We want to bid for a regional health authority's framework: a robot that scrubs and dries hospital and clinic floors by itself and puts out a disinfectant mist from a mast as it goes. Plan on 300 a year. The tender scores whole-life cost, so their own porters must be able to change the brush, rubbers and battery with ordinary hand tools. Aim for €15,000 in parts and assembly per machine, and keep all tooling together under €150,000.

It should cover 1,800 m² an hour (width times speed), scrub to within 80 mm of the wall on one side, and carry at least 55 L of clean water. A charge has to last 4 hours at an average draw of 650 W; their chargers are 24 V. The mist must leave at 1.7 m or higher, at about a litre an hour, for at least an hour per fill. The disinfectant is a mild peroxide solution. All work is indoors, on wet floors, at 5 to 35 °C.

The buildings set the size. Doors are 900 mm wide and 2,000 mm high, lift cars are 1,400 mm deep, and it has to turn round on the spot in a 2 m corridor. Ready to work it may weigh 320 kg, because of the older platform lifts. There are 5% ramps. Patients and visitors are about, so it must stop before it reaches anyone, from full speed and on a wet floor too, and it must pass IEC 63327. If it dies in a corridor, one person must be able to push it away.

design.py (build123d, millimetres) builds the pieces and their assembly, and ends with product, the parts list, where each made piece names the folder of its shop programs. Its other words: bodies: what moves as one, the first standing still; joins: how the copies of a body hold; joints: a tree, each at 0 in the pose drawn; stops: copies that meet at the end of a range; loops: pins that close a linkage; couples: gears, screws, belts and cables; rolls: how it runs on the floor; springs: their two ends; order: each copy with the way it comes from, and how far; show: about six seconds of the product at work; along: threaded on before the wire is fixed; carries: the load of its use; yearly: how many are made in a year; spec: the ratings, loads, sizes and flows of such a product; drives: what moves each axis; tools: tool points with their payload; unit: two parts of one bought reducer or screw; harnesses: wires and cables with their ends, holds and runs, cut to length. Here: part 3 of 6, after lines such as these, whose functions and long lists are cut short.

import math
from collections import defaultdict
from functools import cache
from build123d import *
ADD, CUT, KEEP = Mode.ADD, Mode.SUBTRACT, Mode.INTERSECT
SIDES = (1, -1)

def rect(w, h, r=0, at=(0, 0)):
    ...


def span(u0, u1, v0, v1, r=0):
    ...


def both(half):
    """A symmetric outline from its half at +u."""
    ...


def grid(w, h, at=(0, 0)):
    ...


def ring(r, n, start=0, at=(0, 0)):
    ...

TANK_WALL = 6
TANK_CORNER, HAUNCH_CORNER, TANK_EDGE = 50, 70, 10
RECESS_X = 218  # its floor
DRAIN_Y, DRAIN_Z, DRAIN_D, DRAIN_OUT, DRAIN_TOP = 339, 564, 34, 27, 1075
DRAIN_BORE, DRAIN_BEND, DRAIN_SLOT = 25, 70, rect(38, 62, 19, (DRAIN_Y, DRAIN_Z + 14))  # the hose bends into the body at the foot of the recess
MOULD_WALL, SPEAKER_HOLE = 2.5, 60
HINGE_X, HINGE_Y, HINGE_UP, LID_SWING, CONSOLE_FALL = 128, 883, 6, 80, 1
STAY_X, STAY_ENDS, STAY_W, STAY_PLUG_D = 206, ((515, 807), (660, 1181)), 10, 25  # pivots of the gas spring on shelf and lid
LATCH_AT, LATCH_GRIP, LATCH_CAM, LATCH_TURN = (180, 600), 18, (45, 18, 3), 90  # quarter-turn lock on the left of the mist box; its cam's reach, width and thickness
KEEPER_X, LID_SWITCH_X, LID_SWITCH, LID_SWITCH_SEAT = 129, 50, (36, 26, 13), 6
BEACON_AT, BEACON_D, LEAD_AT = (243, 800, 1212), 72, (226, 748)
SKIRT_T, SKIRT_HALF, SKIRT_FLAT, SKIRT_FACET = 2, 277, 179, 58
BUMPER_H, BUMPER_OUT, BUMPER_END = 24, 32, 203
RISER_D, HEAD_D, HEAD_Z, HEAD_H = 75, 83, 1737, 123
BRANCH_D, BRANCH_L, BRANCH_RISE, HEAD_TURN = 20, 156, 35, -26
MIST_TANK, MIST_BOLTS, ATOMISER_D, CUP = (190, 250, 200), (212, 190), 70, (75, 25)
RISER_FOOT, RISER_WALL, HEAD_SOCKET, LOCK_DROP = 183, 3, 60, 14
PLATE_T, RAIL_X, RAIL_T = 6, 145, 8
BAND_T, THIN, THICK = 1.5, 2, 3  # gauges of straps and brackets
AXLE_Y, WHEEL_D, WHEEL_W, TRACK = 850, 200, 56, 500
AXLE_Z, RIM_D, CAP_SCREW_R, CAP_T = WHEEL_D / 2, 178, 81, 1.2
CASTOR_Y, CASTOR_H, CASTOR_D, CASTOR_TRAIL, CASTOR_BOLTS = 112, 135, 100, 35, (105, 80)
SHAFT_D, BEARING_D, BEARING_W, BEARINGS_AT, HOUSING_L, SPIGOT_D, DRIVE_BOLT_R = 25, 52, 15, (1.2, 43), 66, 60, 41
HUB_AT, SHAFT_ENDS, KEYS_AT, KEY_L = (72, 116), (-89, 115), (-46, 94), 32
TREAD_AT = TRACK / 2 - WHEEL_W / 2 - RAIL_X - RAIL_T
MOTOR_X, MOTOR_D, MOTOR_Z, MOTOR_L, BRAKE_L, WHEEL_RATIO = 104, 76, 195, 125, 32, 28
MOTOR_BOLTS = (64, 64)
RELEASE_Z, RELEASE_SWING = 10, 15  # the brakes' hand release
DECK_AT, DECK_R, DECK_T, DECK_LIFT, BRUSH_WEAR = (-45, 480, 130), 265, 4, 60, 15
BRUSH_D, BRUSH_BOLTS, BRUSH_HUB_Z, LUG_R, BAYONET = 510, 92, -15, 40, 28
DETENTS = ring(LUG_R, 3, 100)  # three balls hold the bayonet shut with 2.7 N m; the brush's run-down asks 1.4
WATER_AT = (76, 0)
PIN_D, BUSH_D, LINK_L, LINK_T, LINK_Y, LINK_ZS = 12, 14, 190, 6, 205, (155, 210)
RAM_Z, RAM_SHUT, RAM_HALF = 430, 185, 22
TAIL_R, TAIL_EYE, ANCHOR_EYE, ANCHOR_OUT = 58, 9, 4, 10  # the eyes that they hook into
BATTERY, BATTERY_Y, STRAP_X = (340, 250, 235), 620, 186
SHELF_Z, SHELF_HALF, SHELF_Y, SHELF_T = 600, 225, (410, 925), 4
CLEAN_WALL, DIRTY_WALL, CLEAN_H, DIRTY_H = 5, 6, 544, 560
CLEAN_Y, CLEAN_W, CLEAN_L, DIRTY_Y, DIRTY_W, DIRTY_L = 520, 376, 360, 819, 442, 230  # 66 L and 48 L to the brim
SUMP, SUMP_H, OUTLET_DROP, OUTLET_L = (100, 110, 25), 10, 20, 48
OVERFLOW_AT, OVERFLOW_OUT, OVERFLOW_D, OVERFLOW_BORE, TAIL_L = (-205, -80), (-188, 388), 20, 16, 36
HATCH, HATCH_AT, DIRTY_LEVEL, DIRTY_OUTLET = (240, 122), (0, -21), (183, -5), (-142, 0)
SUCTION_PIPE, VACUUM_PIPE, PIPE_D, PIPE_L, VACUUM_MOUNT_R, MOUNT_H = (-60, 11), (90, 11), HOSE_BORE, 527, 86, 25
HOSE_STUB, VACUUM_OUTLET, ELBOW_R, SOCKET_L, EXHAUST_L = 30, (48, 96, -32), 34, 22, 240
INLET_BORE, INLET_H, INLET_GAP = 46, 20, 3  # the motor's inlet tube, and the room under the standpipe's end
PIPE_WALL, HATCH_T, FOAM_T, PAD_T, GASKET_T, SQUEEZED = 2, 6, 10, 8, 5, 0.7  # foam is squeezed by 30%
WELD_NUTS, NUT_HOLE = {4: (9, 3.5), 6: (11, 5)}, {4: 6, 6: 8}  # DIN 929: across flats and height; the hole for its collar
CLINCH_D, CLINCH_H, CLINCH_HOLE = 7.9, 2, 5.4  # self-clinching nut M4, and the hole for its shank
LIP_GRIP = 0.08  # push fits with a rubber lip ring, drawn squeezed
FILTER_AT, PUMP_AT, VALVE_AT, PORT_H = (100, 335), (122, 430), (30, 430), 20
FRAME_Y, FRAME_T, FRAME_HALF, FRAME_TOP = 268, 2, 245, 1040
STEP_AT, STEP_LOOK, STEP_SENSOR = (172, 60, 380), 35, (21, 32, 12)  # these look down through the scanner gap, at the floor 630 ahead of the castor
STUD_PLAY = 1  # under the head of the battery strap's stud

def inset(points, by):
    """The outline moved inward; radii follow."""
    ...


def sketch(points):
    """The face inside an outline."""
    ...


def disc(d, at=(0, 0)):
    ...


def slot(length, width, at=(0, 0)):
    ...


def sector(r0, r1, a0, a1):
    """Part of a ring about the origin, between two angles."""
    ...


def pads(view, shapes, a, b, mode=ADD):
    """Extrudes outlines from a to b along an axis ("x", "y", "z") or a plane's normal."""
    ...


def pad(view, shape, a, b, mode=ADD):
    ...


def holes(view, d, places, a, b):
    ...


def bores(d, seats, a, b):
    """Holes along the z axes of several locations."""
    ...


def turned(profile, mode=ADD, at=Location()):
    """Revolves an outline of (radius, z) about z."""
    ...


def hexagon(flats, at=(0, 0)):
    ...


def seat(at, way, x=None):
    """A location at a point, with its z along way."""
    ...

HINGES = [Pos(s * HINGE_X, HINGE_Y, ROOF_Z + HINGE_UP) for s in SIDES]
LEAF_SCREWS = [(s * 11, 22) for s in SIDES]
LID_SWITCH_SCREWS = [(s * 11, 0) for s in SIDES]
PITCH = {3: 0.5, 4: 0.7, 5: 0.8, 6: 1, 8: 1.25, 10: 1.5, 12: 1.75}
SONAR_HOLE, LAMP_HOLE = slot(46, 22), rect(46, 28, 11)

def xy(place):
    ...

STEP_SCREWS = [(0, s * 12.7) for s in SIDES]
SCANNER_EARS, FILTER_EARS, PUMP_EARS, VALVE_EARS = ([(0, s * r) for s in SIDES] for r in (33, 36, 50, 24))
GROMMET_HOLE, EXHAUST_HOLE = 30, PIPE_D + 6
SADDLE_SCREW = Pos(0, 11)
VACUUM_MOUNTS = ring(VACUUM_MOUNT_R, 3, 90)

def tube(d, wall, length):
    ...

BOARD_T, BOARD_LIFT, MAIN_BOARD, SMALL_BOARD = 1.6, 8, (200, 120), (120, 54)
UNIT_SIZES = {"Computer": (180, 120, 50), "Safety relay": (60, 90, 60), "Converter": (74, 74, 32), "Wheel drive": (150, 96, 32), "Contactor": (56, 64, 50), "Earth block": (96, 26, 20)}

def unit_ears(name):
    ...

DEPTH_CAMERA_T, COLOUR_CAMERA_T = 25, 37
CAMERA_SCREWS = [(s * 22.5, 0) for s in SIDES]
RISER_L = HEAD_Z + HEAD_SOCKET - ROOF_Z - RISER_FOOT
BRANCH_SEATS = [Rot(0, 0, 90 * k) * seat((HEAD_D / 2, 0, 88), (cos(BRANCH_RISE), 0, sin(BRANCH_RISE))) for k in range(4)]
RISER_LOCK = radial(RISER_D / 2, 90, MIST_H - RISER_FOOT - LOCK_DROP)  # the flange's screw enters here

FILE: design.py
def make_riser():
    with BuildPart() as riser:
        add(tube(RISER_D, RISER_WALL, RISER_L))
        bores(5.2, [RISER_LOCK], -RISER_WALL - 1, 1)
    return riser.part


HEAD_BORE = [(RISER_D / 2 + 0.05 + r, z) for r, z in ((1, 0), (0, 1), (0, HEAD_SOCKET), (-RISER_WALL, HEAD_SOCKET), (-RISER_WALL, HEAD_H - 8))]  # socket for 75 mm pipe


def make_mist_head():
    r = HEAD_D / 2
    with BuildPart() as head:
        turned([*HEAD_BORE, (0, HEAD_BORE[-1][1]), (0, HEAD_H), (r, HEAD_H, 5), (r, 0)])
        bores(BRANCH_D, BRANCH_SEATS, -20, 12)
    return head.part


def make_branch():
    return tube(BRANCH_D, PIPE_WALL, BRANCH_L)


# ======== Bought parts

CAP_HEADS = {3: (5.5, 3, 2.5), 4: (7, 4, 3), 5: (8.5, 5, 4), 6: (10, 6, 5), 8: (13, 8, 6)}  # across, high, key
BUTTON_HEADS = {3: (5.7, 1.65, 2), 4: (7.6, 2.2, 2.5), 5: (9.5, 2.75, 3), 6: (10.5, 3.3, 4), 8: (14, 4.4, 5)}


def round_part(*profile):
    with BuildPart() as part:
        turned(list(profile))
    return part.part


def make_ring(bore, outside, a, b):
    return round_part(*span(bore / 2, outside / 2, a, b))


def make_screw(heads, d, length):
    across_head, high, key = heads[d]
    crown = [(across_head / 2, high)] if heads is CAP_HEADS else [(across_head / 2, high / 4), (across_head * 0.4, high * 0.7), (across_head / 4, high)]
    with BuildPart() as screw:
        turned([(0, -length), (d / 2, -length), (d / 2, 0), (across_head / 2, 0), *crown, (0, high)])
        pad("z", hexagon(key), high / 2, high, CUT)
    return screw.part


def make_hexagon_bolt(d, length, flats, high):
    with BuildPart() as bolt:
        pad("z", hexagon(flats), 0, high)
        pad("z", disc(d), -length, 0)
    return bolt.part


def make_nut(d, flats, high):
    with BuildPart() as nut:
        pad("z", hexagon(flats), 0, high)
        holes("z", d, [(0, 0)], 0, high)
    return nut.part


def make_clinch_nut():
    with BuildPart() as nut:
        turned(span(2, CLINCH_D / 2, 0, CLINCH_H))
        turned(span(2, CLINCH_HOLE / 2, -0.9, 0))
    return nut.part


def make_weld_nut(d):
    with BuildPart() as nut:
        add(make_nut(d, *WELD_NUTS[d]))
        turned(span(d / 2, NUT_HOLE[d] / 2 - 0.05, -0.8, 0))
    return nut.part


def make_hose_clamp(d):
    """A worm-drive band on a hose of that diameter; its screw lies at +x."""
    with BuildPart() as clamp:
        turned(span(d / 2, d / 2 + 0.7, -4.5, 4.5))
        pad("y", disc(8, (d / 2 + 4.2, 0)), -9, 9)
    return clamp.part


def make_ball_plunger():
    """z = 0 is the sleeve's mouth."""
    with BuildPart() as plunger:
        pad("z", disc(6), 0, 14)
        pad("z", rect(6, 1), 12.5, 14, CUT)
        with Locations((0, 0, 0.75)):
            Sphere(1.75)
    return plunger.part


def make_spring_anchor():
    with BuildPart() as anchor:
        add(make_hexagon_bolt(6, RAIL_T, 10, 4))
        pad("x", span(-4, 4, 4, ANCHOR_OUT + 4.5, 1), -1.5, 1.5)
        holes("x", ANCHOR_EYE, [(0, ANCHOR_OUT)], -2, 2)
    return anchor.part


def make_shoulder_screw(length):
    """ISO 7379, 8 mm shoulder; z = 0 is the foot of the shoulder."""
    with BuildPart() as screw:
        turned([(0, -9.5), (3, -9.5), (3, 0), (4, 0), (4, length), (6.5, length), (6.5, length + 5.5), (0, length + 5.5)])
        pad("z", hexagon(4), length + 2, length + 6, CUT)
    return screw.part


def make_clip(groove, outside, thick, gap):
    with BuildPart() as clip:
        turned(span(groove / 2, outside / 2, 0, thick))
        pad("z", span(0, outside, -gap / 2, gap / 2), 0, thick, CUT)
    return clip.part


def make_swing_clip():
    """DIN 471 20 x 1.2: the ring thins towards its lugs."""
    r, thick, back, lug, gap, eye = 9.5, 1.2, 2.6, 4, 3.6, 2
    apart = (gap + lug) / 2
    with BuildPart() as clip:
        pad("z", disc(2 * (r + 0.8 * back), (0, 0.2 * back)), 0, thick)
        pad("z", span(-gap / 2 - lug, gap / 2 + lug, -r - lug, -0.6 * r), 0, thick)
        pad("z", disc(2 * (r + lug)), 0, thick, KEEP)
        pad("z", span(-gap / 2, gap / 2, -r - 2 * lug, 0), 0, thick, CUT)
        holes("z", 2 * r, [(0, 0)], 0, thick)
        holes("z", eye, [(s * apart, -math.sqrt((r + lug - eye) ** 2 - apart ** 2)) for s in SIDES], 0, thick)
    return clip.part


def make_key(width, high, length):
    with BuildPart() as key:
        pad("x", slot(width, length), 0, high)
    return key.part


def make_hand_knob(d, length, across_knob, lobes):
    with BuildPart() as knob:
        r = across_knob / 2
        turned([(0, -length), (d / 2, -length), (d / 2, 0), (r / 2, 0), (r / 2, r / 2), (r, r * 0.7), (r, r * 1.2, 2), (0, r * 1.2)])
        holes("z", 3.2 * r / lobes, ring(r * 1.05, lobes), 1, 2 * r)
    return knob.part


def keyed_bore(a, b):
    holes("z", SHAFT_D, [(0, 0)], a, b)
    pad("z", span(0, SHAFT_D / 2 + 3.3, -4, 4), a, b, CUT)


def make_wheel_centre():
    a, b, r = TREAD_AT, TREAD_AT + WHEEL_W, RIM_D / 2
    with BuildPart() as centre:
        turned([(0, HUB_AT[0]), (26, HUB_AT[0]), (28, a + 22, 4), (r - 14, a + 22, 4), (r - 12, a), (r, a), (r, b), (r - 14, b), (r - 16, a + 32, 4), (28, a + 32, 4), (26, HUB_AT[1]), (0, HUB_AT[1])])
        keyed_bore(*HUB_AT)
        holes("z", 4, ring(CAP_SCREW_R, 6), b - 10, b)
    return centre.part


def make_tread():
    return round_part((RIM_D / 2, TREAD_AT), (WHEEL_D / 2, TREAD_AT, 8), (WHEEL_D / 2, TREAD_AT + WHEEL_W, 8), (RIM_D / 2, TREAD_AT + WHEEL_W))


REDUCER_FACE, REDUCER_L, JOURNAL_L, NECK_H = RAIL_X - MOTOR_X, 75, 14, MOTOR_Z - AXLE_Z


def make_reducer():
    """The origin is where the motor's axis (z) meets the wheel's (x)."""
    with BuildPart() as case:
        pad("x", rect(90, 90, 14), REDUCER_FACE - REDUCER_L, REDUCER_FACE)
        pad("z", disc(MOTOR_D), 45, NECK_H)
        pad("z", rect(MOTOR_D + 2, MOTOR_D + 2, 6), NECK_H - 10, NECK_H)
        holes("z", 5, grid(*MOTOR_BOLTS), NECK_H - 10, NECK_H)
        holes("x", 35.2, [(0, 0)], REDUCER_FACE - REDUCER_L, REDUCER_FACE)
        holes("x", 40.2, [(0, 0)], REDUCER_FACE - REDUCER_L + JOURNAL_L, REDUCER_FACE - JOURNAL_L)
        holes("z", 20.2, [(0, 0)], 0, NECK_H)
        holes("x", 8, ring(DRIVE_BOLT_R, 4, 45), REDUCER_FACE - 18, REDUCER_FACE)
    return case.part


def make_reducer_sleeve():
    """Its shoulders lie between the gearbox's own bearings."""
    ends = -RAIL_T - REDUCER_L - 1, 1 - RAIL_T
    with BuildPart() as sleeve:
        pad("z", disc(35), *ends)
        pad("z", disc(40), JOURNAL_L + 0.1 - RAIL_T - REDUCER_L, -JOURNAL_L - 0.1 - RAIL_T)
        keyed_bore(*ends)
    return sleeve.part


def make_wheel_motor():
    r = MOTOR_D / 2
    with BuildPart() as motor:
        pad("z", rect(MOTOR_D + 2, MOTOR_D + 2, 6), 0, 8)
        turned([(0, 8), (r - 2, 8), (r - 2, MOTOR_L - 12), (r, MOTOR_L - 12), (r, MOTOR_L), (0, MOTOR_L)])
        holes("z", 10.2, [(0, 0)], 0, MOTOR_L)
        holes("z", 41, [(0, 0)], 14, MOTOR_L - 14)
        holes("z", 5.5, grid(*MOTOR_BOLTS), 0, 8)
    return motor.part


def make_wheel_rotor():
    """Its shaft runs on through brake and encoder."""
    return round_part((0, -23), (5, -23), (5, 15), (20, 15), (20, MOTOR_L - 15), (5, MOTOR_L - 15), (5, MOTOR_L + BRAKE_L + 12), (0, MOTOR_L + BRAKE_L + 12))


def make_brake():
    r = MOTOR_D / 2
    return round_part((5.1, 0), (r, 0), (r, RELEASE_Z - 6), (r - 12, RELEASE_Z - 6), (r - 12, RELEASE_Z + 6), (r, RELEASE_Z + 6), (r, BRAKE_L, 2), (5.1, BRAKE_L))


LEVER_SEAT = seat((0, MOTOR_D / 2, RELEASE_Z), (0, 1, 0))


def make_brake_cam():
    """Turned into its detent, this ring lifts the armature and opens the brake's circuit, so that the drive refuses to run."""
    with BuildPart() as cam:
        turned(span(MOTOR_D / 2 - 11.9, MOTOR_D / 2, RELEASE_Z - 5.9, RELEASE_Z + 5.9))
        bores(6, [LEVER_SEAT], -11, 1)
    return cam.part


def make_encoder():
    return round_part((5.1, 0), (22, 0), (22, 20, 3), (0, 20), (0, 13), (5.1, 13))


def make_castor_plate():
    with BuildPart() as plate:
        pad("z", rect(135, 106, 12), -5, 0)
        turned([(0, -5), (40, -5), (40, -13), (8, -13), (8, -24), (14, -24), (14, -28), (0, -28)])
        holes("z", 11, grid(*CASTOR_BOLTS), -5, 0)
    return plate.part

def make_castor_fork():
    axle = (CASTOR_TRAIL, CASTOR_D / 2 - CASTOR_H)
    with BuildPart() as fork:
        turned(span(8.1, 40, -23.9, -13.1))
        for s in SIDES:
            pad("x", [(-26, -20), (26, -20), (axle[0] + 17, axle[1] - 14, 12), (axle[0] - 14, axle[1] - 14, 12)], s * 27, s * 31)
        pad("x", disc(12, axle), -33, 33)
    return fork.part


def make_castor_wheels():
    r = CASTOR_D / 2
    return round_part((6.1, -26), (r, -26, 9), (r, -3, 9), (14, -3), (14, 3), (r, 3, 9), (r, 26, 9), (6.1, 26))


def make_brush_motor():
    """Right-angle gearmotor; the origin is on its foot, at the output."""
    with BuildPart() as motor:
        pad("z", rect(116, 116, 14), 0, 92)
        fillet(motor.edges().group_by(Axis.Z)[-1], 8)
        turned([(0, 50), (44, 50), (44, 66), (52, 66), (52, 225, 8), (0, 225)], at=seat((0, 0, 58), (0, 1, 0)))
        pad("z", disc(50), -3, 0)
        holes("z", 26.2, [(0, 0)], -3, 60)
        holes("z", 8, grid(BRUSH_BOLTS, BRUSH_BOLTS), 0, 16)
    return motor.part


def make_brush_shaft():
    """z = 0 as on the brush hub."""
    with BuildPart() as shaft:
        turned([(4, -17), (9.5, -17), (10, -16.5), (10, 10), (13, 10), (13, 78), (0, 78), (0, 2), (4, 2)])
        pad("x", slot(6, 20, (0, -4)), 6.5, 11, CUT)
    return shaft.part


def make_brush_block():
    with BuildPart() as block:
        turned([(25.2, 0), (88, 0), (88, 5), (92, 5), (92, 0), (245, 0, 4), (245, -20), (100, -20), (92, -9.8), (25.2, -9.8)])
        for a in (60, 180, 300):  # bayonet: the drive turns the lugs into the slots' ends
            pad("z", sector(LUG_R - 4.1, LUG_R + 4.1, a - BAYONET, a), -10, 0, CUT)
        holes("z", 8.2, ring(LUG_R, 3, 60), -10, 0)
        holes("z", 14, ring(LUG_R, 3, 60 - BAYONET), -10, 0)
        holes("z", 3.2, DETENTS, -2, 0)
        holes("z", 18, ring(WATER_AT[0], 12), -10, 0)  # the water that the rim catches falls through to the floor
    return block.part


def make_bristles():
    tip = DECK_LIFT - DECK_AT[2] - BRUSH_HUB_Z
    return round_part((108, -20), (241, -20), (BRUSH_D / 2, tip), (104, tip))


def make_ram():
    """The origin is its rear pin, along x; the rod points to -z."""
    with BuildPart() as ram:
        pad("x", [(-13, -18), (13, -18), (13, 13, 12), (-13, 13, 12)], 0.2 - RAM_HALF, RAM_HALF - 0.2)
        pad("z", slot(42, 82, (0, -20)), -48, -16)
        pad("z", disc(34), -160, -48)
        pad("z", disc(36, (0, -40)), -112, -48)
        holes("x", PIN_D + 0.2, [(0, 0)], -30, 30)
        holes("z", 20.2, [(0, 0)], -160, -50)
    return ram.part


def make_ram_rod():
    """It only pulls: it lifts off its nut when the load stands on the floor."""
    with BuildPart() as rod:
        turned([(0, -13), (9, -13), (10, -12), (10, RAM_SHUT - 50), (0, RAM_SHUT - 50)])
        holes("x", PIN_D + 0.2, [(0, 0)], -11, 11)
    return rod.part


def make_battery():
    w, l, h = BATTERY
    with BuildPart() as battery:
        pad("z", rect(w, l, 8), 0, h)
        fillet(battery.edges().group_by(Axis.Z)[-1], 4)
        for at in POSTS:
            pad(Plane(at), disc(22), -4, 0)
        bores(8, POSTS, -18, 0)
    return battery.part


POSTS = [seat((BATTERY[0] / 2 + 4, s * 70, 200), (1, 0, 0), (0, 0, 1)) for s in SIDES]  # plus and minus, facing the door


def make_main_fuse():
    with BuildPart() as fuse:
        pad("z", span(-62, 11, -11, 11, 4), 0, 4)
        pad("z", rect(22, 22, 2, (-48, 0)), 4, 20)
        pad("z", disc(8, (-48, 0)), 20, 34)
        holes("z", 8.5, [(0, 0)], 0, 4)
    return fuse.part


def make_control_fuse():
    with BuildPart() as holder:
        pad("z", span(-7, 16, -7, 7, 3), 0, 1)
        pad("z", span(14, 40, -7, 7, 2), 0, 22)
        holes("z", 6.4, [(0, 0)], 0, 1)
    return holder.part


STUDS = {"Contactor": [(-15, 12), (15, -12)], "Earth block": [(x, 0) for x in (-36, -12, 12, 36)]}


def make_unit(name):
    """A cased electrical unit with two ears; computer, converter and drive are finned."""
    w, l, h = UNIT_SIZES[name]
    with BuildPart() as unit:
        pad("z", rect(w, l, 3), 0, h)
        pad("z", rect(w + 26, min(l - 8, 40), 3), 0, 2)
        holes("z", 4.5, unit_ears(name), 0, 2)
        if name in STUDS:
            pads("z", [disc(6, at) for at in STUDS[name]], h, h + 14)
        elif w > 60:
            pads("z", [span(x, x + 4, 8, l / 2) for x in range(8 - w // 2, w // 2 - 8, 9)], h - 8, h, CUT)
    return unit.part


def make_scanner():
    with BuildPart() as scanner:
        turned([(0, 0), (27, 0), (27, 20), (25, 21), (26, 42), (27, 43), (27, 49, 3), (0, 49)])
        pad("z", slot(16, 80), 0, 2)
        holes("z", 4.5, SCANNER_EARS, 0, 2)
    return scanner.part


def make_depth_camera():
    with BuildPart() as camera:
        pad("z", rect(90, 24, 10), 0, DEPTH_CAMERA_T)
        holes("z", 9, [(x, 0) for x in (-30, -8, 12, 30)], DEPTH_CAMERA_T - 1, DEPTH_CAMERA_T)
        holes("z", 3, CAMERA_SCREWS, 0, 6)
    return camera.part


def make_colour_camera():
    with BuildPart() as camera:
        pad("z", rect(56, 20, 3), 0, 14)
        turned([(0, 14), (7.5, 14), (7.5, COLOUR_CAMERA_T), (5, COLOUR_CAMERA_T), (3, COLOUR_CAMERA_T - 2), (0, COLOUR_CAMERA_T - 1)])
        holes("z", 3, CAMERA_SCREWS, 0, 6)
    return camera.part


def make_side_camera():
    with BuildPart() as camera:
        pad("z", rect(164, 39, 7), -16, 1)
        pad("z", rect(178, 48, 8), -MOULD_WALL - 2, -MOULD_WALL)
        holes("z", 13, [(x, 0) for x in (-62, -18, 18, 62)], 0, 1)
    return camera.part


def split_stem(hole, wall):
    """Two springy legs whose barbs catch behind a wall."""
    r, catch = hole / 2 - 0.05, -wall - 0.2
    turned([(r - 1.2, 0), (r, 0), (r, catch), (r + 0.55, catch), (r - 0.4, catch - 4), (r - 1.2, catch - 4)])
    pads("z", [rect(2 * hole, hole / 2)], catch - 4, 0, CUT)


def snap_in(hole, depth):
    """Bezel, body and two barbs of a fitting that clips into a skirt."""
    pad("z", inset(hole, -3), 0, 3)
    pad("z", inset(hole, 0.15), -depth, 0)
    half = max(p[1] for p in hole)
    pad("x", both([(half + 0.5, -SKIRT_T - 0.1), (half - 0.5, -SKIRT_T - 5)]), -5, 5)


def make_sonar():
    with BuildPart() as sonar:
        snap_in(SONAR_HOLE, 18)
        for s in SIDES:
            turned([(0, 3), (9.5, 3), (7, 0.5), (3, 0.5), (3, 1.5), (0, 1.5)], CUT, Pos(s * 12, 0))
    return sonar.part


def make_lamp():
    with BuildPart() as lamp:
        snap_in(LAMP_HOLE, 18)
        fillet(lamp.edges().group_by(Axis.Z)[-1], 2)
    return lamp.part


def make_tail_lamp():
    """It hugs the body's corner; z = 0 is the body's face."""
    with BuildPart() as stem:
        pad("z", disc(19), 0, 6)
        split_stem(16, TANK_WALL + 0.7)
    with BuildPart() as lamp:
        pad("y", Pos(0, -TANK_CORNER) * sector(TANK_CORNER + 2, TANK_CORNER + 14, 65, 115), -50, 50)
        pad("z", rect(36, 92, 14), -20, 20, KEEP)
        add(stem.part)
    return lamp.part


def make_bumper():
    """Rubber safety edge, bent to the skirt."""
    plan = both([(SKIRT_FLAT, 0, 4), (SKIRT_HALF, SKIRT_FACET, 4), (SKIRT_HALF, 400)])
    with BuildPart() as bumper:
        pad("z", both([(SKIRT_FLAT + 8, 8 - BUMPER_OUT, 120), (SKIRT_HALF + BUMPER_OUT, SKIRT_FACET - 18, 70), (SKIRT_HALF + BUMPER_OUT, BUMPER_END, 24)]), 0, BUMPER_H)
        fillet(bumper.edges().filter_by(Plane.XY), 10)
        pad("z", plan, 0, BUMPER_H, CUT)
    return bumper.part


def make_panel_part(front, back):
    """A 22 mm panel device from the profile of its head; its contact block ends at z = -back."""
    return round_part((0, -back), (10, -back), (10, -14), (11, -14), (11, 0), *front)


def make_lever_switch(r, back):
    with BuildPart() as switch:
        add(make_panel_part([(r, 0), (r - 2, 9), (0, 9)], back))
        pad("z", rect(r / 3, 1.7 * r, 1), 9, 26)
    return switch.part


def make_charge_socket():
    with BuildPart() as socket:
        add(make_panel_part([(16, 0), (16, 10), (17.5, 10), (17.5, 14, 2), (0, 14)], 24))
        pad("x", disc(8, (17, 9)), -8, 8)
        pad("z", span(-6, 6, -23, -14, 2), 11, 14)
    return socket.part


def make_latch_housing():
    return round_part((6.05, 0.2 - LATCH_GRIP), (10, 0.2 - LATCH_GRIP), (10, -14), (11, -14), (11, 0), (14, 0), (13, 3), (8.05, 3), (8.05, -4), (6.05, -4))


def make_latch_barrel():
    foot = -LATCH_GRIP - LATCH_CAM[2] + 0.5
    with BuildPart() as barrel:
        turned([(0, -LATCH_GRIP), (6, -LATCH_GRIP), (6, -3.9), (8, -3.9), (8, 3), (0, 3)])
        pad("z", rect(7, 7), foot, -LATCH_GRIP)
        pad("z", rect(9, 2), -3, 3, CUT)
        holes("z", 5, [(0, 0)], foot, foot + 9)
    return barrel.part


def make_latch_cam():
    """Its leading edge is ramped, and draws the lid onto its buffers."""
    reach, width, t = LATCH_CAM
    with BuildPart() as cam:
        pad("z", span(-reach, width / 2, -width / 2, width / 2, 6), -t, 0)
        pad("x", [(width / 2 - 6, 0), (width / 2, 0), (width / 2, -t / 2)], -reach, -width, CUT)
        pad("z", rect(7.1, 7.1), -t, 0, CUT)
    return cam.part


def make_lid_switch():
    """The switch and its magnet have like cases."""
    w, l, h = LID_SWITCH
    with BuildPart() as case:
        pad("z", rect(w, l, 2), 0, h)
        holes("z", 3.4, LID_SWITCH_SCREWS, 0, h)
        holes("z", 6.5, LID_SWITCH_SCREWS, LID_SWITCH_SEAT, h)
    return case.part


def make_step_sensor():
    """It looks along x."""
    l, w, h = STEP_SENSOR
    with BuildPart() as sensor:
        pad("z", rect(l, w, 1.5), 0, h)
        pad("x", rect(18, h - 4, 2, (0, h / 2)), l / 2 - 0.5, l / 2, CUT)
        holes("z", 3.2, STEP_SCREWS, 0, h)
    return sensor.part


def make_terminal_cap(bore):
    """Pushed over a terminal's nut, down to its sleeved lug."""
    r = bore / 2
    return round_part((r, 2), (r + 3, 2), (r + 3, 17, 3), (0, 17), (0, 15), (r, 15))


def make_screen():
    with BuildPart() as screen:
        pad("z", rect(210, 128, 10), 0, 16)
        pad("z", rect(180, 104, 2), 15, 16, CUT)
        holes("z", 4, grid(75, 75), 0, 8)
    return screen.part


def make_aerial():
    with BuildPart() as aerial:
        pad("z", rect(70, 56, 22), 0, 26)
        fillet(aerial.edges().group_by(Axis.Z)[-1], 14)
        pad("z", disc(12), -11, 0)
    return aerial.part


def make_beacon():
    r = BEACON_D / 2
    with BuildPart() as beacon:
        turned([(0, -11), (6, -11), (6, 0), (r, 0), (r, 8), (r - 1, 8), (r - 3, 45, 9), (0, 45)])
        holes("z", 4, ring(r - 0.5, 16), 10, 45)
    return beacon.part


def make_hinge_leaf(side):
    """side 1: the fixed leaf, with the pin; -1: the lid's. The origin is on the pin."""
    with BuildPart() as leaf:
        pad("z", span(-20, 20, side * 6.5, side * 32, 3), -HINGE_UP, -2)
        for a, b in ((-20, -9), (9, 20)) if side > 0 else ((-8.8, 8.8),):
            pad("x", disc(11), a, b)
            pad("x", span(0, side * 10, -5.5, -2), a, b)
        if side > 0:
            pad("x", disc(5), -9, 9)
        else:
            holes("x", 5.1, [(0, 0)], -9, 9)
        holes("z", 5.5, [(x, side * y) for x, y in LEAF_SCREWS], -HINGE_UP, 0)
    return leaf.part


STAY_FOOT, STAY_HEAD = (Vector(STAY_X, *p) for p in STAY_ENDS)
STAY_L, STAY_OUT = (STAY_HEAD - STAY_FOOT).length, (HINGES[0] * Rot(-LID_SWING, 0, 0) * HINGES[0].inverse() * Pos(STAY_HEAD)).position - STAY_FOOT
STAY_STROKE = STAY_OUT.length - STAY_L


def stay_eye(z):
    pad("x", disc(14, (0, z)), 0.2 - STAY_W / 2, STAY_W / 2 - 0.2)
    holes("x", 8.2, [(0, z)], -STAY_W, STAY_W)


def make_stay_tube():
    """The gas spring's cylinder, which is uppermost; the origin is its foot's pivot, along x."""
    with BuildPart() as stay:
        turned([(4.1, 40), (9, 40), (9, STAY_L - 20), (4, STAY_L - 18), (4, STAY_L), (0, STAY_L), (0, STAY_L - 24), (7.6, STAY_L - 24), (7.6, 60), (4.1, 60)])
        stay_eye(STAY_L)
    return stay.part


def make_stay_rod():
    piston = 60 + STAY_STROKE
    with BuildPart() as stay:
        turned([(0, 0), (4, 0), (4, piston), (7.5, piston), (7.5, piston + 10), (0, piston + 10)])
        stay_eye(0)
    return stay.part


def make_vacuum_motor():
    """z = 0 is the foot of its inlet tube."""
    with BuildPart() as motor:
        turned([(17, 0), (INLET_BORE / 2, 0), (INLET_BORE / 2, INLET_H), (INLET_BORE / 2 + 2, INLET_H), (INLET_BORE / 2 + 2, 0), (72, 0, 5), (72, -62, 6), (45, -64), (45, -140, 8), (0, -140), (0, -45), (60, -45), (60, -15), (17, -15)])
        for a in (90, 210, 330):
            pad("z", Rot(0, 0, a) * sketch(span(62, VACUUM_MOUNT_R + 10, -10, 10, 4)), -4, 0)
        holes("z", 6.6, VACUUM_MOUNTS, -4, 0)
        pad("y", disc(PIPE_D, VACUUM_OUTLET[::2]), 30, VACUUM_OUTLET[1])
        holes("y", PIPE_D - 4, [VACUUM_OUTLET[::2]], 0, VACUUM_OUTLET[1])
    return motor.part


def make_inlet_seal():
    """z = 0 is the inlet tube's mouth. The standpipe slides in its lip and reaches 15 past it; the vacuum lifts the tank's floor by 4, or 8 with creep."""
    r, pipe = (INLET_BORE + LIP_GRIP) / 2, PIPE_D / 2
    return round_part((pipe + 1, -12), (r, -12), (r, 0), (r + 3, 0), (r + 3, 2), (pipe + 1, 2), (pipe - 0.5, 0), (pipe - 0.5, -2), (pipe + 1, -4))


def make_exhaust_elbow():
    """The origin is the mouth of the motor's outlet."""
    with BuildPart() as elbow:
        with BuildLine(Plane.YZ):
            FilletPolyline((-SOCKET_L, 0), (ELBOW_R, 0), (ELBOW_R, -ELBOW_R - SOCKET_L), radius=ELBOW_R)
        with BuildSketch(Plane.XZ.offset(SOCKET_L)):
            Circle(PIPE_D / 2 + 4)
            Circle(PIPE_D / 2, mode=CUT)
        sweep()
    return elbow.part


# The 25 g ball lies 86 under its seat with 5 free all round. 30 L/s pass the cage's 130 cm2 at 2.3 m/s; lifting the ball takes 21 m/s.
# The level sensor stops the vacuum at z 1050 and the ball seats at 1076; the inlet's tray ends at 1090, and the cage's slots at 1083.
FLOAT_R, FLOAT_SEAT_D, FLOAT_SEAT_Z, FLOAT_CAGE, FLOAT_CAGE_D, FLOAT_TURN = 25, 32, -3, 135, 64, -15
FLOAT_RISE = round(FLOAT_CAGE + FLOAT_SEAT_Z - 2 - FLOAT_R - math.sqrt(FLOAT_R**2 - FLOAT_SEAT_D**2 / 4), 1)
CAGE_SEAT, DEMISTER_T = Pos(0, -FLOAT_CAGE_D / 2 - 26), 4


def make_float_valve():
    """A return bend on the vacuum's standpipe, with a cage of 16 slots under the ball's seat."""
    y, r, mouth = CAGE_SEAT.position.Y, FLOAT_CAGE_D / 2 - 2, FLOAT_SEAT_D / 2
    with BuildPart() as head:
        pad("z", slot(46, 46 - y, (0, y / 2)), -15, 30)
        pad("z", disc(FLOAT_CAGE_D, (0, y)), -FLOAT_CAGE, 0)
        pad("z", slot(36, 36 - y, (0, y / 2)), 0, 27, CUT)
        holes("z", PIPE_D - LIP_GRIP, [(0, 0)], -15, 0)
        turned([(0, 2 - FLOAT_CAGE), (r, 2 - FLOAT_CAGE), (r, FLOAT_SEAT_Z - (r - mouth) / 2), (mouth, FLOAT_SEAT_Z), (mouth, 0), (0, 0)], CUT, CAGE_SEAT)
        pads("z", [CAGE_SEAT * Rot(0, 0, 22.5 * k) * sketch(rect(FLOAT_CAGE_D + 2, 7.5)) for k in range(8)], 8 - FLOAT_CAGE, FLOAT_SEAT_Z - 16, CUT)
    return head.part


def make_demister():
    """Pushed over the float's cage, it breaks foam and catches spray."""
    r, top = FLOAT_CAGE_D / 2, FLOAT_SEAT_Z - 14
    with BuildPart() as sleeve:
        turned(span(r - LIP_GRIP / 2, r + DEMISTER_T, -FLOAT_CAGE, top))
        pads("z", [Rot(0, 0, 7.5 * k) * sketch(span(r - 1, r + DEMISTER_T + 1, -1.5, 1.5)) for k in range(48)], 8 - FLOAT_CAGE, top - 3, CUT)
    return sleeve.part


def make_strainer():
    """An elbow on the suction standpipe that throws the water away from the vacuum's intake, into a shallow open tray above the highest level.
    Its floor and far end are slotted; its other walls are the baffle."""
    with BuildPart() as tray:
        pad("z", slot(76, 46, (-15, 0)), -3, 30)
        pad("z", disc(46), -15, -3)
        pad("z", span(-140, -26, -62, 23, 10), -3, 30)
        pad("z", span(-138, -28, -60, 21, 8), -1, 30, CUT)
        pad("z", slot(76, 36, (-20, 0)), 0, 27, CUT)
        holes("z", PIPE_D - LIP_GRIP, [(0, 0)], -15, 0)
        pads("z", [span(x, x + 3, -52, 13) for x in range(-130, -50, 7)], -3, -1, CUT)
        pads("x", [span(y, y + 3, 3, 26) for y in range(-49, 12, 7)], -141, -137, CUT)
    return tray.part


def hose_tail(d, length, at):
    """A spigot with two barbs of diameter d, along z."""
    r = d / 2
    turned([(0, 0), (r, 0), (r, length - 20), (r - 0.6, length - 14), (r, length - 14), (r - 0.6, length - 7), (r, length - 7), (r - 0.6, length), (0, length)], at=at)


def make_outlet(hose, bore):
    """An elbow whose flange is welded under a sump; its spout points to -y."""
    r = hose / 2
    with BuildPart() as outlet:
        turned([(0, 0), (r + 10, 0), (r + 10, -3), (r + 2, -3), (r + 2, -OUTLET_DROP - r - 2), (0, -OUTLET_DROP - r - 2)])
        hose_tail(hose, OUTLET_L, seat((0, 0, -OUTLET_DROP), (0, -1, 0)))
        holes("z", bore + 1, [(0, 0)], -OUTLET_DROP - bore / 2 - 0.5, 0)
        holes("y", bore, [(0, -OUTLET_DROP)], -OUTLET_L, 0)
    return outlet.part


def make_overflow_tail(stem=0):
    """A flange at z = 0 under a barbed tail; as a bulkhead fitting it has a threaded stem."""
    with BuildPart() as tail:
        pad("z", disc(28), 0, 3)
        hose_tail(OVERFLOW_D, TAIL_L, Location())
        if stem:
            turned([(0, 0), (11, 0), (11, -14), (10, -14), (10, -stem), (0, -stem)])
        holes("z", OVERFLOW_BORE, [(0, 0)], -stem, TAIL_L)
    return tail.part


def make_level_sensor(length):
    return round_part((0, 10), (15, 10), (15, 0), (12, 0), (12, -10), (4, -10), (4, 30 - length), (11, 30 - length), (11, 6 - length), (4, 6 - length), (4, -length), (0, -length))


PORT_X = {"Water filter": 42, "Pump": 34, "Water valve": 28}


def water_ports(a, b):
    """Barbs for 10 mm hose, along x."""
    pad("x", disc(10, (0, PORT_H)), a, b)
    holes("x", 6, [(0, PORT_H)], a, b)


def with_ears(places, width):
    pad("z", slot(width, 2 * places[0][1] + 14), 0, 2)
    holes("z", 4.5, places, 0, 2)


def make_filter():
    with BuildPart() as strainer:
        turned([(0, -62), (22, -62, 6), (25, -14), (27, -14), (27, 36, 4), (0, 36)])
        with_ears(FILTER_EARS, 20)
        water_ports(-PORT_X["Water filter"], PORT_X["Water filter"])
    return strainer.part


def make_pump():
    with BuildPart() as pump:
        pad("z", rect(44, 80, 8), 2, 44)
        pad("z", disc(42), 44, 115)
        with_ears(PUMP_EARS, 40)
        water_ports(-PORT_X["Pump"], PORT_X["Pump"])
    return pump.part


def make_valve():
    with BuildPart() as valve:
        pad("z", rect(30, 30, 4), 2, 34)
        pad("z", disc(28), 34, 68)
        with_ears(VALVE_EARS, 20)
        water_ports(-3, PORT_X["Water valve"])
        pad("z", disc(10), -18, 0)
        holes("z", 5, [(0, 0)], -18, PORT_H)
    return valve.part


def make_hose_nipple():
    with BuildPart() as nipple:
        turned([(0, -9), (6, -9), (6, 0), (9, 0), (9, PORT_H + 8), (0, PORT_H + 8)])
        water_ports(-3, 26)
        holes("z", 5, [(0, 0)], -9, PORT_H)
    return nipple.part


def make_tie_mount(stem=0):
    with BuildPart() as mount:
        pad("z", rect(19, 19, 2), 0, 1.5)
        pad("z", rect(10, 6), 0, 4.5)
        pad("y", span(-2.6, 2.6, 1.5, 3.2), -3, 3, CUT)
        if stem:
            split_stem(7, stem)
    return mount.part


def make_saddle():
    with BuildPart() as mount:
        add(make_tie_mount())
        pad("z", disc(12, xy(SADDLE_SCREW)), 0, 1.5)
        bores(4.5, [SADDLE_SCREW], 0, 1.5)
    return mount.part


DRAIN = Vector(-RECESS_X - DRAIN_OUT, DRAIN_Y, DRAIN_Z)
DRAIN_CUFF = Vector(DIRTY_OUTLET[0], DIRTY_Y + DIRTY_OUTLET[1] - OUTLET_L / 2, SHELF_Z - SUMP_H - OUTLET_DROP)


def make_drain_hose():
    """One length from the sump to the plug. It falls all the way to the slot, 42 under the tank's floor, so that it empties the tank once it is unclipped and lowered.
    The origin lies under its upright part, level with the slot."""
    r, bore, top, cuff, x = DRAIN_D / 2, DRAIN_BORE / 2, DRAIN_TOP - DRAIN_Z, DRAIN_CUFF - DRAIN, 2 * DRAIN_BEND + 4
    ribs = [p for z in range(DRAIN_BEND + 8, 340, 12) for p in ((r - 2, z), (r + 1, z + 4), (r + 1, z + 6), (r - 2, z + 10))]
    with BuildPart() as hose:
        with BuildLine():
            FilletPolyline((0, 0, DRAIN_BEND + 2), (0, 0, 0), (x, 0, 0), (x, 120, 0), cuff - (0, 70, 0), cuff, radius=DRAIN_BEND)
        with BuildSketch(Plane.XY.offset(DRAIN_BEND + 2)):
            Circle(r)
            Circle(bore, mode=CUT)
        sweep()
        turned([(bore, DRAIN_BEND + 2), (r, DRAIN_BEND + 2), *ribs, (r, 342), (r, top - 70), (r + 3, top - 66), (r + 3, top), (bore, top)])
    return hose.part


def make_hose_clip():
    """The origin is on the floor of the recess, with z outward."""
    with BuildPart() as clip:
        pad("y", span(-21, 43, 0, 38, 3), -14, 14)
        holes("y", DRAIN_D, [(0, DRAIN_OUT)], -14, 14)
        holes("z", 6.6, [(31, 0)], 0, 38)
        holes("z", 12, [(31, 0)], 6, 38)
    return clip.part


def make_oval_grommet(a, b, wall):
    with BuildPart() as guard:
        pad("z", slot(a + 8, b + 8), -wall - 2, 2)
        pad("z", slot(a + 10, b + 10), -wall, 0, CUT)
        pad("z", slot(a, b), -wall, 0)
        pad("z", slot(a - 4, b - 4), -5, 5, CUT)
    return guard.part


def make_grommet(bore, hole, wall):
    """z = 0 is the wall's outer face."""
    r = hole / 2
    return round_part((bore / 2, 2), (r + 2, 2), (r + 2, 0), (r, 0), (r, -wall), (r + 1, -wall), (r, -wall - 2), (bore / 2, -wall - 2))


def make_atomiser():
    r = (ATOMISER_D + LIP_GRIP) / 2
    with BuildPart() as atomiser:
        turned([(0, 0), (r, 0, 1), (r, 30, 3), (0, 30)])
        holes("z", 20, ring(18, 3), 26, 30)
    return atomiser.part


def make_fan():
    with BuildPart() as fan:
        pad("z", rect(60, 60, 4), 0, 25)
        holes("z", 56, [(0, 0)], 0, 25)
        holes("z", 3.4, grid(50, 50), 0, 25)
        pad("z", disc(28), 2, 25)
        pads("z", [Rot(0, 0, a) * sketch(span(12, 29, -1.5, 1.5)) for a in range(0, 360, 90)], 22, 25)
        pads("z", [sector(13, 27, a, a + 26) for a in range(0, 357, 51)], 8, 14)
    return fan.part


def make_mist_display():
    with BuildPart() as display:
        pad("z", rect(114, 58, 3), 0, 2.5)
        pads("z", [disc(7, (s * 42, -16)) for s in SIDES], 2.5, 3.5)  # lamps
    return display.part


# ======== Parts list

def male(d, a, b, at=(0, 0), pitch=None):
    return {"male": True, "d": d, "pitch": pitch or PITCH[d], "from": [*at, a], "to": [*at, b]}


def tapped(d, places, a, b, pitch=None):
    return [{**male(d, a, b, at, pitch), "male": False} for at in places]


def thread_at(place, d, length, outside=False, pitch=None):
    """A thread along a location's z."""
    return {"male": outside, "d": d, "pitch": pitch or PITCH[d], "from": list(place.position), "to": list((place * Pos(0, 0, length)).position)}


def bought(name, material, finish, grams, threads=None, **more):
    return {"bought": name, "material": material, "finish": finish, "grams": grams, **({"threads": threads} if threads else {}), **more}


GREY, SLATE, BLACK, PIPE_GREY = "#868d96 plastic", "#737a85 plastic", "#17191c plastic", "#666b78 plastic"
SLATE_PAINT, BLACK_PAINT, RED = "#737a85 paint", "#1b1c1e paint", "#a8322b rubber"
S235, DC01, V2A, AL_SHEET, AL_BAR, PC_ABS = "mild steel S235", "steel DC01", "stainless steel 304", "aluminium 5052-H32", "aluminium 6061-T6", "PC-ABS"
MADE = [  # material, finish, pieces
    ("HDPE", GREY, "Tank body"),
    ("HDPE", "#d9dbd6 plastic", "Clean tank, Recovery tank, Spill tray, Standpipe, Exhaust pipe"),
    ("PP", "#d9dbd6 plastic", "Mist tank, Filler neck, Atomiser cup"),
    ("ABS", GREY, "Lid, Console, Battery door, Plinth, Side pod, Beacon bracket"),
    ("ABS", SLATE, "Front cover"),
    (PC_ABS, "#23262b plastic", "Face panel, Sensor housing, Scanner hood"),
    ("ABS", BLACK, "Speaker grille, Cover foot, Cover peg, Eye carrier, Bar carrier, Mist cover, Gutter"),
    ("acrylic", "#7fdcff plastic", "Eye lens, Bar lens"),
    ("acrylic", "clear", "Hatch, Camera pane"),
    ("PVC", PIPE_GREY, "Riser, Mist head, Branch"),
    ("acetal (POM)", "#9aa5a8 plastic", "Guard roller, Support wheel"),
    ("rubber NR", RED, "Side blade, Front blade, Rear blade"),
    ("foam", "black foam", "Hatch gasket, Lens seal, Scanner seal, End seal, Battery pad, Tank pad, Mist pad"),  # closed-cell EPDM
    ("stainless steel 420", "stainless steel", "Rail rod, Deck rod, Ram pin"),
    (DC01, SLATE_PAINT, "Front skirt, Left skirt, Right skirt, Skirt tab, Gap screen"),
    (DC01, BLACK_PAINT, "Service panel, Body clamp, Battery tray, Battery strap, Electronics frame"),
    (DC01, "zinc steel", "Camera bracket, Step bracket"),
    (S235, BLACK_PAINT, "Chassis plate, Tank shelf, Ram bracket, Rail, Gusset, Castor bridge, Deck plate, Deck wing, Wing rib, Deck shroud, Blade holder, Deck tower, Roller post, Deck link, Link tube, Yoke tube, Yoke cheek, Swing block, Squeegee arm, Pitch lug, Roll lug, Squeegee carrier, Side strap, Handle, Tank hoop, Console post, Console frame"),
    (V2A, "stainless steel", "Swing pin, End washer, Front strap, Rear strap, Deck spring, Centring spring, Riser flange, Lid frame, Stay bar, Stay bracket, Stay boss, Latch keeper, Pitch shim, Tank strap, Mist strap"),
    (V2A, "#6b7683 paint", "Mist shell, Mist band, Mist floor, Box tab"),
    ("steel C45", "zinc steel", "Wheel shaft"),
    (S235, "steel", "Bearing spacer"),
    (AL_BAR, "aluminium", "Bearing housing, Brush hub, Roll block"),
    (AL_BAR, "#9aa1a8 paint", "Suction spigot"),
    (AL_SHEET, "#9aa1a8 paint", "Squeegee bar, Front rib, Rear rib, Wheel lug"),
    (AL_SHEET, "aluminium", "Nameplate"),
    ("aluminium 1050-H14", "#c9c9d1 paint", "Hub cap"),
    ("FR4", "green", "Control board, Power board, Mist board, Eye board, Bar board"),
]
PIECES = {name: {"folder": name.lower().replace(" ", "_"), "material": material, "finish": finish} for material, finish, names in MADE for name in names.split(", ")}

AXIS, PANEL_THREAD = [(0, 0)], [male(22, 0, -14, pitch=1)]
WHEEL = "drive wheel 200 x 56, polyurethane on aluminium, bore 25 with keyway, 400 kg"
REDUCER = "bevel planetary gearbox 28:1, hollow shaft 25, 60 N m"
MOTOR = "brushless servo motor 24 V 300 W 3000 rpm, with 2 N m spring-applied brake, latching hand release and 1024-line encoder"
CASTOR = "twin-wheel swivel castor 100 polyurethane, double ball race, plate 105 x 80, 200 kg"
BRUSH_MOTOR = "right-angle dc gear motor 24 V 500 W, 18:1, 180 rpm, with thrust bearing and lip seal"
BRUSH = "disc scrub brush 510, polypropylene, three-lug bayonet with detents"
RAM = "electric linear actuator 24 V, 1000 N, 15 mm/s, stroke 80, self-locking, pull-only nut, end switches, potentiometer, IP65"
HINGE = "butt hinge 40 x 64, zinc"
STAY = "gas spring with eyes 8/18, stroke 300, length 685, 80 N, damped"
LOCK = "quarter-turn lock with key, M22, grip 18, detents at 0 and 90 degrees, IP65"
BEARING = "deep-groove ball bearing 6205-2RS C3"
BOUGHT = {  # name: shape, entry
    "Wheel centre": (make_wheel_centre, bought(WHEEL, "aluminium", "aluminium", 1700, tapped(4, ring(CAP_SCREW_R, 6), TREAD_AT + WHEEL_W, TREAD_AT + WHEEL_W - 10))),
    "Tread": (make_tread, bought(WHEEL, "polyurethane", "#2c2c2e plastic", 420)),
    "Reducer": (make_reducer, bought(REDUCER, "aluminium and steel", "aluminium", 2700, [{"male": False, "d": 8, "pitch": 1.25, "from": [REDUCER_FACE, *p], "to": [REDUCER_FACE - 18, *p]} for p in ring(DRIVE_BOLT_R, 4, 45)] + tapped(5, grid(*MOTOR_BOLTS), NECK_H, NECK_H - 10))),
    "Reducer sleeve": (make_reducer_sleeve, bought(REDUCER, "steel", "steel", 430)),
    "Reducer pinion": (lambda: round_part((0, 20.2), (10, 20.2), (10, NECK_H - 1), (5, NECK_H - 1), (5, NECK_H - 24), (0, NECK_H - 24)), bought(REDUCER, "steel", "steel", 160)),
    "Wheel motor": (make_wheel_motor, bought(MOTOR, "steel", BLACK_PAINT, 1700)),
    "Wheel rotor": (make_wheel_rotor, bought(MOTOR, "steel", "steel", 750)),
    "Wheel brake": (make_brake, bought(MOTOR, "steel", "zinc steel", 650)),
    "Brake cam": (make_brake_cam, bought(MOTOR, "steel", "zinc steel", 90, [thread_at(LEVER_SEAT, 6, -11)])),
    "Wheel encoder": (make_encoder, bought(MOTOR, "plastic", BLACK, 60)),
    "Bearing inner": (lambda: make_ring(SHAFT_D, 33.6, 0, BEARING_W), bought(BEARING, "steel", "steel", 48)),
    "Bearing outer": (lambda: make_ring(34.2, BEARING_D, 0, BEARING_W), bought(BEARING, "steel", "steel", 80)),
    "Shaft seal": (lambda: round_part((16, 5.5), (24, 5), (24, 0), (26, 0), (26, 7), (16, 7)), bought("rotary shaft seal 32 x 52 x 7, DIN 3760 A", "rubber NBR", "black rubber", 15)),
    "Circlip": (lambda: make_clip(23.9, 30, 1.2, 4), bought("external circlip DIN 471 25 x 1.2", "spring steel", "blackened steel", 2, flexible=True)),
    "Wheel key": (lambda: make_key(8, 7, KEY_L), bought("parallel key DIN 6885 A 8 x 7 x 32", "steel", "steel", 13)),
    "Brush key": (lambda: make_key(6, 6, 20), bought("parallel key DIN 6885 A 6 x 6 x 20", "steel", "steel", 5)),
    "Castor plate": (make_castor_plate, bought(CASTOR, "steel", "zinc steel", 750)),
    "Castor fork": (make_castor_fork, bought(CASTOR, "steel", BLACK_PAINT, 600)),
    "Castor wheels": (make_castor_wheels, bought(CASTOR, "polyurethane", "#2c2c2e plastic", 550)),
    "Brush motor": (make_brush_motor, bought(BRUSH_MOTOR, "steel", BLACK_PAINT, 6600, tapped(8, grid(BRUSH_BOLTS, BRUSH_BOLTS), 0, 16))),
    "Brush shaft": (make_brush_shaft, bought(BRUSH_MOTOR, "steel", "steel", 350, tapped(8, AXIS, -17, 2))),
    "Brush block": (make_brush_block, bought(BRUSH, "PP", BLACK, 1700)),
    "Bristles": (make_bristles, bought(BRUSH, "PP", "#303236 plastic", 600)),
    "Actuator": (make_ram, bought(RAM, "aluminium and zinc", "aluminium", 800)),
    "Actuator rod": (make_ram_rod, bought(RAM, "stainless steel", "chrome", 230)),
    "Bush": (lambda: round_part((6.05, 1), (10, 1), (10, 0), (7.04, 0), (7.04, -6), (6.05, -6)), bought("flanged plain bush 12 x 14 x 7, flange 20, plastic", "acetal (POM)", "#d8d2a8 plastic", 1)),
    "Swing bush": (lambda: round_part((10.05, 1), (15, 1), (15, 0), (11.54, 0), (11.54, -10), (10.05, -10)), bought("flanged plain bush 20 x 23 x 11, flange 30, plastic", "acetal (POM)", "#d8d2a8 plastic", 2)),
    "Swing clip": (make_swing_clip, bought("shaft circlip DIN 471 20 x 1.2, groove 19 x 1.3", "spring steel", "blackened steel", 1.3)),
    "Ball plunger": (make_ball_plunger, bought("ball plunger M6 x 14, slot, stainless, heavy spring, 19 to 27 N", "stainless steel", "stainless steel", 2, [male(6, 0, 14)])),
    "Spring anchor": (make_spring_anchor, bought("extension spring anchor M6 x 8, eye 4, stainless", "stainless steel", "stainless steel", 6, [male(6, 0, -RAIL_T)])),
    "Brake lever": (lambda: round_part((0, -9), (3, -9), (3, 0), (4, 0), (4, 124), (8, 124, 3), (10, 145, 6), (0, 145)), bought("lever handle 8 x 145 with red knob, stud M6", "steel and PA6", "#b3261e plastic", 55, [male(6, 0, -9)])),
    "Wing knob": (lambda: round_part((0, -8), (3, -8), (3, 0), (5, 0), (5, 76), (12, 79), (12, 87, 2), (0, 87)), bought("pull knob 24 on a stem 10 x 87, stud M6", "steel and PA6", BLACK, 55, [male(6, 0, -8)])),
    "Strap stud": (lambda: make_shoulder_screw(2 * THIN + STUD_PLAY), bought("shoulder screw 8 x 5, M6, A2", "stainless steel", "stainless steel", 8, [male(6, 0, -9.5)])),
    "E clip": (lambda: make_clip(9, 18.5, 1.1, 7.6), {"bought": "DIN6799 9"}),
    "Lid buffer": (lambda: round_part((0, -60), (3, -60), (3, -20), (10, -20), (8, 0), (0, 0)), bought("adjustable rubber stop 20 x 20, stainless stud M6 x 40", "steel and rubber", "black rubber", 18, [male(6, -20, -60)])),
    "Latch housing": (make_latch_housing, bought(LOCK, "zinc", "#8b9097 paint", 35, PANEL_THREAD)),
    "Latch barrel": (make_latch_barrel, bought(LOCK, "zinc", "chrome", 20, tapped(5, AXIS, 0.5 - LATCH_GRIP - LATCH_CAM[2], 9.5 - LATCH_GRIP - LATCH_CAM[2]))),
    "Latch cam": (make_latch_cam, bought("straight cam 45 with ramp for a quarter-turn lock, square 7", "stainless steel", "stainless steel", 20)),
    "Lid switch": (make_lid_switch, bought("coded magnetic safety switch, 2 NO, 24 V 0.4 A, makes at 8 mm, IP67", "PA6", BLACK, 25)),
    "Lid magnet": (make_lid_switch, bought("coded actuating magnet 36 x 26 x 13", "PA6", BLACK, 20)),
    "Terminal cap M8": (lambda: make_terminal_cap(12.8), bought("insulating cap for an M8 terminal", "TPE", BLACK, 3)),
    "Terminal cap M6": (lambda: make_terminal_cap(9.9), bought("insulating cap for an M6 terminal", "TPE", BLACK, 2)),
    "Rubber mount": (lambda: round_part((0, 8), (3, 8), (3, 0), (10, 0), (10, -20), (3, -20), (3, -11), (0, -11)), bought("anti-vibration mount 20 x 20, M6 stud and nut", "steel and rubber", "black rubber", 22, [male(6, 0, 8), *tapped(6, AXIS, -20, -11)])),
    "Star knob": (lambda: make_hand_knob(8, 16, 44, 7), bought("star knob 44, stud M8 x 16", "PA6 and steel", BLACK, 38, [male(8, 0, -16)])),
    "Thumb screw": (lambda: make_hand_knob(6, 16, 24, 6), bought("captive lobed thumb screw 24, M6 x 16", "PA6 and steel", BLACK, 9, [male(6, 0, -16)])),
    "Roller screw": (lambda: make_shoulder_screw(20), bought("shoulder screw 8 x 20, M6, ISO 7379, A2", "stainless steel", "stainless steel", 15, [male(6, 0, -9.5)])),
    "Drive lug": (lambda: make_shoulder_screw(10), bought("shoulder screw 8 x 10, M6, ISO 7379, A2", "stainless steel", "stainless steel", 11, [male(6, 0, -9.5)])),
    "Castor bolt": (lambda: make_hexagon_bolt(10, 25, 16, 6.4), {"bought": "ISO4017 M10x25"}),
    "Clamp bolt": (lambda: make_hexagon_bolt(6, 10, 10, 4), {"bought": "ISO4017 M6x10"}),
    "Stay screw": (lambda: make_shoulder_screw(STAY_W), bought("shoulder screw 8 x 10, M6, ISO 7379, stainless", "stainless steel", "stainless steel", 11, [male(6, 0, -9.5)])),
    "Stay tube": (make_stay_tube, bought(STAY, "steel", BLACK_PAINT, 190)),
    "Stay rod": (make_stay_rod, bought(STAY, "steel", "chrome", 140)),
    "Weld nut M4": (lambda: make_weld_nut(4), bought("weld nut DIN 929 M4, A2", "stainless steel", "stainless steel", 1.2, tapped(4, AXIS, 0, WELD_NUTS[4][1]))),
    "Weld nut M6": (lambda: make_weld_nut(6), bought("weld nut DIN 929 M6, A2", "stainless steel", "stainless steel", 2.5, tapped(6, AXIS, 0, WELD_NUTS[6][1]))),
    "Clinch nut": (make_clinch_nut, {"bought": "CLINCH M4"}),
    "Nut M10": (lambda: make_nut(10, 16, 11.4), {"bought": "ISO7040 M10"}),
    "Nut M5": (lambda: make_nut(5, 8, 6.2), {"bought": "ISO7040 M5"}),
    "Nut M8": (lambda: make_nut(8, 13, 6.8), {"bought": "ISO4032 M8"}),
    "Nut M6": (lambda: make_nut(6, 10, 5.2), {"bought": "ISO4032 M6"}),
    "Panel nut": (lambda: make_nut(22, 27, 5), bought("panel nut M22 x 1", "PA6", BLACK, 2, tapped(22, AXIS, 0, 5, 1))),
    "Thin nut": (lambda: make_nut(12, 17, 4), bought("panel nut M12 x 1", "brass", "nickel", 3, tapped(12, AXIS, 0, 4, 1))),

    "Insert M6": (lambda: make_ring(6, 7, -6, 0), {"bought": "INSERT M6x6"}),
    "Insert M4": (lambda: make_ring(4, 5, -6, 0), {"bought": "INSERT M4x6"}),
    "Cheek washer": (lambda: make_ring(6.6, 22, 0, 2), bought("large washer ISO 7094 M6, A2", "stainless steel", "stainless steel", 5)),
    "Post washer": (lambda: make_ring(8.4, 24, 0, 2), bought("large washer ISO 7093 M8, A2", "stainless steel", "stainless steel", 6)),
    "Insert M3": (lambda: make_ring(3, 4, -4, 0), {"bought": "INSERT M3x4"}),
    "Tank insert": (lambda: round_part((3, 0), (4.5, 0), (4.5, -DIRTY_WALL), (8, -DIRTY_WALL), (8, -7.5), (4.5, -7.5), (4.5, -12), (0, -12), (0, -10.5), (3, -10.5)),
                    bought("flanged closed-end heat-set insert M6 x 12, knurl 9.4 for a 9 mm hole", "brass", "brass", 6, tapped(6, AXIS, 0, -10.5))),
    "Standoff": (lambda: make_ring(3, 4.2, 0, BOARD_LIFT + FRAME_T), {"bought": "STANDOFF M3x10"}),
    "Tapping screw": (lambda: round_part((0, -9.5), (1.45, -7.2), (1.45, 0), (2.75, 0), (2.75, 1.4), (1.8, 2.4), (0, 2.4)), {"bought": "TAPPING 2.9x9.5"}),
    "Battery": (make_battery, bought("lithium iron phosphate battery 24 V 120 Ah with BMS protection and thermistor, front terminals", "ABS and cells", "#24405f plastic", 28000, [thread_at(at, 8, -18) for at in POSTS])),
    "Main fuse": (make_main_fuse, bought("battery terminal fuse 80 A 58 V with holder", "copper", "tin", 70, [male(8, 20, 34, (-48, 0))])),
    "Control fuse": (make_control_fuse, bought("blade fuse 10 A 32 V in a stud-mounted holder, eye M6", "PA6 and copper", BLACK, 15)),
    "Isolator": (lambda: make_lever_switch(26, 36), bought("battery isolator switch 48 V 150 A", "PA6", "#b3261e plastic", 140, PANEL_THREAD)),
    "Charge socket": (make_charge_socket, bought("charging socket 2-pole 30 A IP67, fused 30 A, touch-proof, with sprung cap and an NC switch that the plug opens", "PA6", BLACK, 50, PANEL_THREAD)),
    "Stop button": (lambda: make_panel_part([(15, 0), (15, 12), (20, 16), (20, 28, 6), (0, 30)], 42), bought("emergency stop switch, 22 mm hole, head 40, slim round contact block, 2 NC", "PA6", "#c0281e plastic", 55, PANEL_THREAD)),
    "Key switch": (lambda: make_lever_switch(14, 42), bought("key switch 22 mm, off, on and sprung reset, 2 NO, 24 V 10 A", "zinc", "chrome", 60, PANEL_THREAD)),
    "Screen": (make_screen, bought("touch screen 8 inch, USB-C, 5 V 5 W, IP65, VESA 75", "glass and ABS", BLACK, 480, tapped(4, grid(75, 75), 0, 8))),
    "Aerial": (make_aerial, bought("LTE and Wi-Fi puck aerial, stud M12", "ABS", "#3a3e44 plastic", 90, [male(12, 0, -11, pitch=1)])),
    "Beacon": (make_beacon, bought("LED beacon amber 24 V 3 W, stud M12", "PC", "#ff6a13 plastic", 110, [male(12, 0, -11, pitch=1)])),
    "Computer": (lambda: make_unit("Computer"), bought("fanless computer 12 V 45 W with CAN, inertial unit and amplifier", "aluminium", BLACK_PAINT, 1400)),
    "Safety relay": (lambda: make_unit("Safety relay"), bought("configurable two-channel safety relay 24 V 3 W, 12 safe inputs, safety edge input, two safety contacts and monitored reset loop", "PA6", "#e0b81c plastic", 280)),
    "Converter": (lambda: make_unit("Converter"), bought("dc converter 24 V to 12 V 10 A", "aluminium", "aluminium", 280)),
    "Wheel drive": (lambda: make_unit("Wheel drive"), bought("two-channel brushless servo drive 24 V 2 x 15 A, 30 A peak, CAN, safe torque off, speed monitor contact, brake outputs", "aluminium", BLACK_PAINT, 520)),
    "Contactor": (lambda: make_unit("Contactor"), bought("dc contactor 100 A with mirror contact, coil 24 V 4 W", "PBT", BLACK, 260, [male(6, 50, 64, at) for at in STUDS["Contactor"]])),
    "Earth block": (lambda: make_unit("Earth block"), bought("insulated negative bus bar 150 A, four studs M6", "PBT", BLACK, 70, [male(6, 20, 34, at) for at in STUDS["Earth block"]])),
    "Laser scanner": (make_scanner, bought("planar laser scanner 25 m, USB, 5 V 2 W, IP65, two switched fields with a pair of 24 V outputs", "PC", BLACK, 160)),
    "Depth camera": (make_depth_camera, bought("stereo depth camera 90 x 25 x 25, USB, 5 V 2 W", "aluminium", BLACK, 72, tapped(3, CAMERA_SCREWS, 0, 6))),
    "Colour camera": (make_colour_camera, bought("wide-angle colour camera with sealed lens, USB, 5 V 1 W", "aluminium", BLACK, 35, tapped(3, CAMERA_SCREWS, 0, 6))),
    "Side camera": (make_side_camera, bought("structured-light depth camera 165 x 40, USB, 5 V 2 W", "ABS", BLACK, 150)),
    "Ultrasonic sensor": (make_sonar, bought("twin ultrasonic sensor 12 V 0.3 W, RS-485, IP67, M8 socket, snap-in", "PA6", "#2a2d33 plastic", 25)),
    "Drop sensor": (lambda: round_part((0, -11), (2.5, -11), (2.5, 0), (18, 0), (18, 42), (12, 42), (12, 41), (0, 41)), bought("infrared drop sensor 12 V 0.3 W, RS-485, IP67, M8 socket, stud M5", "PA6", BLACK, 35, [male(5, 0, -11)])),
    "Step sensor": (make_step_sensor, bought("laser distance switch 1 m, class 1, 24 V 0.5 W, window output, IP67", "PA6", BLACK, 20)),
    "Lamp": (make_lamp, bought("sealed LED lamp white 24 V 2 W, M8 socket, snap-in", "PC", "#f4ffe0 plastic", 25)),
    "Tail lamp": (make_tail_lamp, bought("sealed LED tail lamp 24 V 1 W, push-in", "PC", "#d9c3c9 plastic", 35)),
    "Speaker": (lambda: round_part((0, 8), (29, 1), (29, 0), (35, 0), (35, 3), (16, 16), (16, 28), (0, 28)), bought("loudspeaker 70 mm, 4 ohm 5 W", "ABS and steel", BLACK, 95)),
    "Bumper": (make_bumper, bought("rubber safety edge 24 x 32 with 8.2 kohm end resistor, bent to order", "rubber EPDM", "#3c3f46 rubber", 520)),
    "Hinge base": (lambda: make_hinge_leaf(1), bought(HINGE, "zinc", "#8b9097 paint", 45)),
    "Hinge leaf": (lambda: make_hinge_leaf(-1), bought(HINGE, "zinc", "#8b9097 paint", 40)),
    "Vacuum motor": (make_vacuum_motor, bought("two-stage bypass vacuum motor 24 V 500 W, 12 kPa, with inlet tube", "steel", "zinc steel", 2300)),
    "Inlet seal": (make_inlet_seal, bought("push-fit lip seal for 40 mm pipe in a 46 mm socket", "rubber EPDM", "black rubber", 7)),
    "Exhaust elbow": (make_exhaust_elbow, bought("hose elbow 90 degrees, bore 40", "rubber EPDM", "black rubber", 65)),
    "Exhaust clamp": (lambda: make_hose_clamp(PIPE_D + 8), bought("worm-drive hose clip 32 to 50, DIN 3017, A2", "stainless steel", "stainless steel", 20)),
    "Exhaust grommet": (lambda: make_grommet(PIPE_D, EXHAUST_HOLE, PLATE_T), bought("pipe grommet 40 x 46 x 6", "rubber EPDM", "black rubber", 7)),
    "Muffler": (lambda: make_ring(PIPE_D - 1.5, 62, 0, 55), bought("foam exhaust muffler for a 40 mm outlet", "foam", "black foam", 15)),
    "Strainer": (make_strainer, bought("debris tray with inlet elbow for 40 mm pipe", "PP", "#e0b81c plastic", 90)),
    "Float valve": (make_float_valve, bought("ball float shut-off for 40 mm pipe", "PP", BLACK, 95)),
    "Demister": (make_demister, bought("demister sleeve 64 x 118, knitted mesh", "PP", "white plastic", 15)),
    "Float ball": (lambda: Sphere(FLOAT_R), bought("ball float shut-off for 40 mm pipe", "PP", "white plastic", 25)),
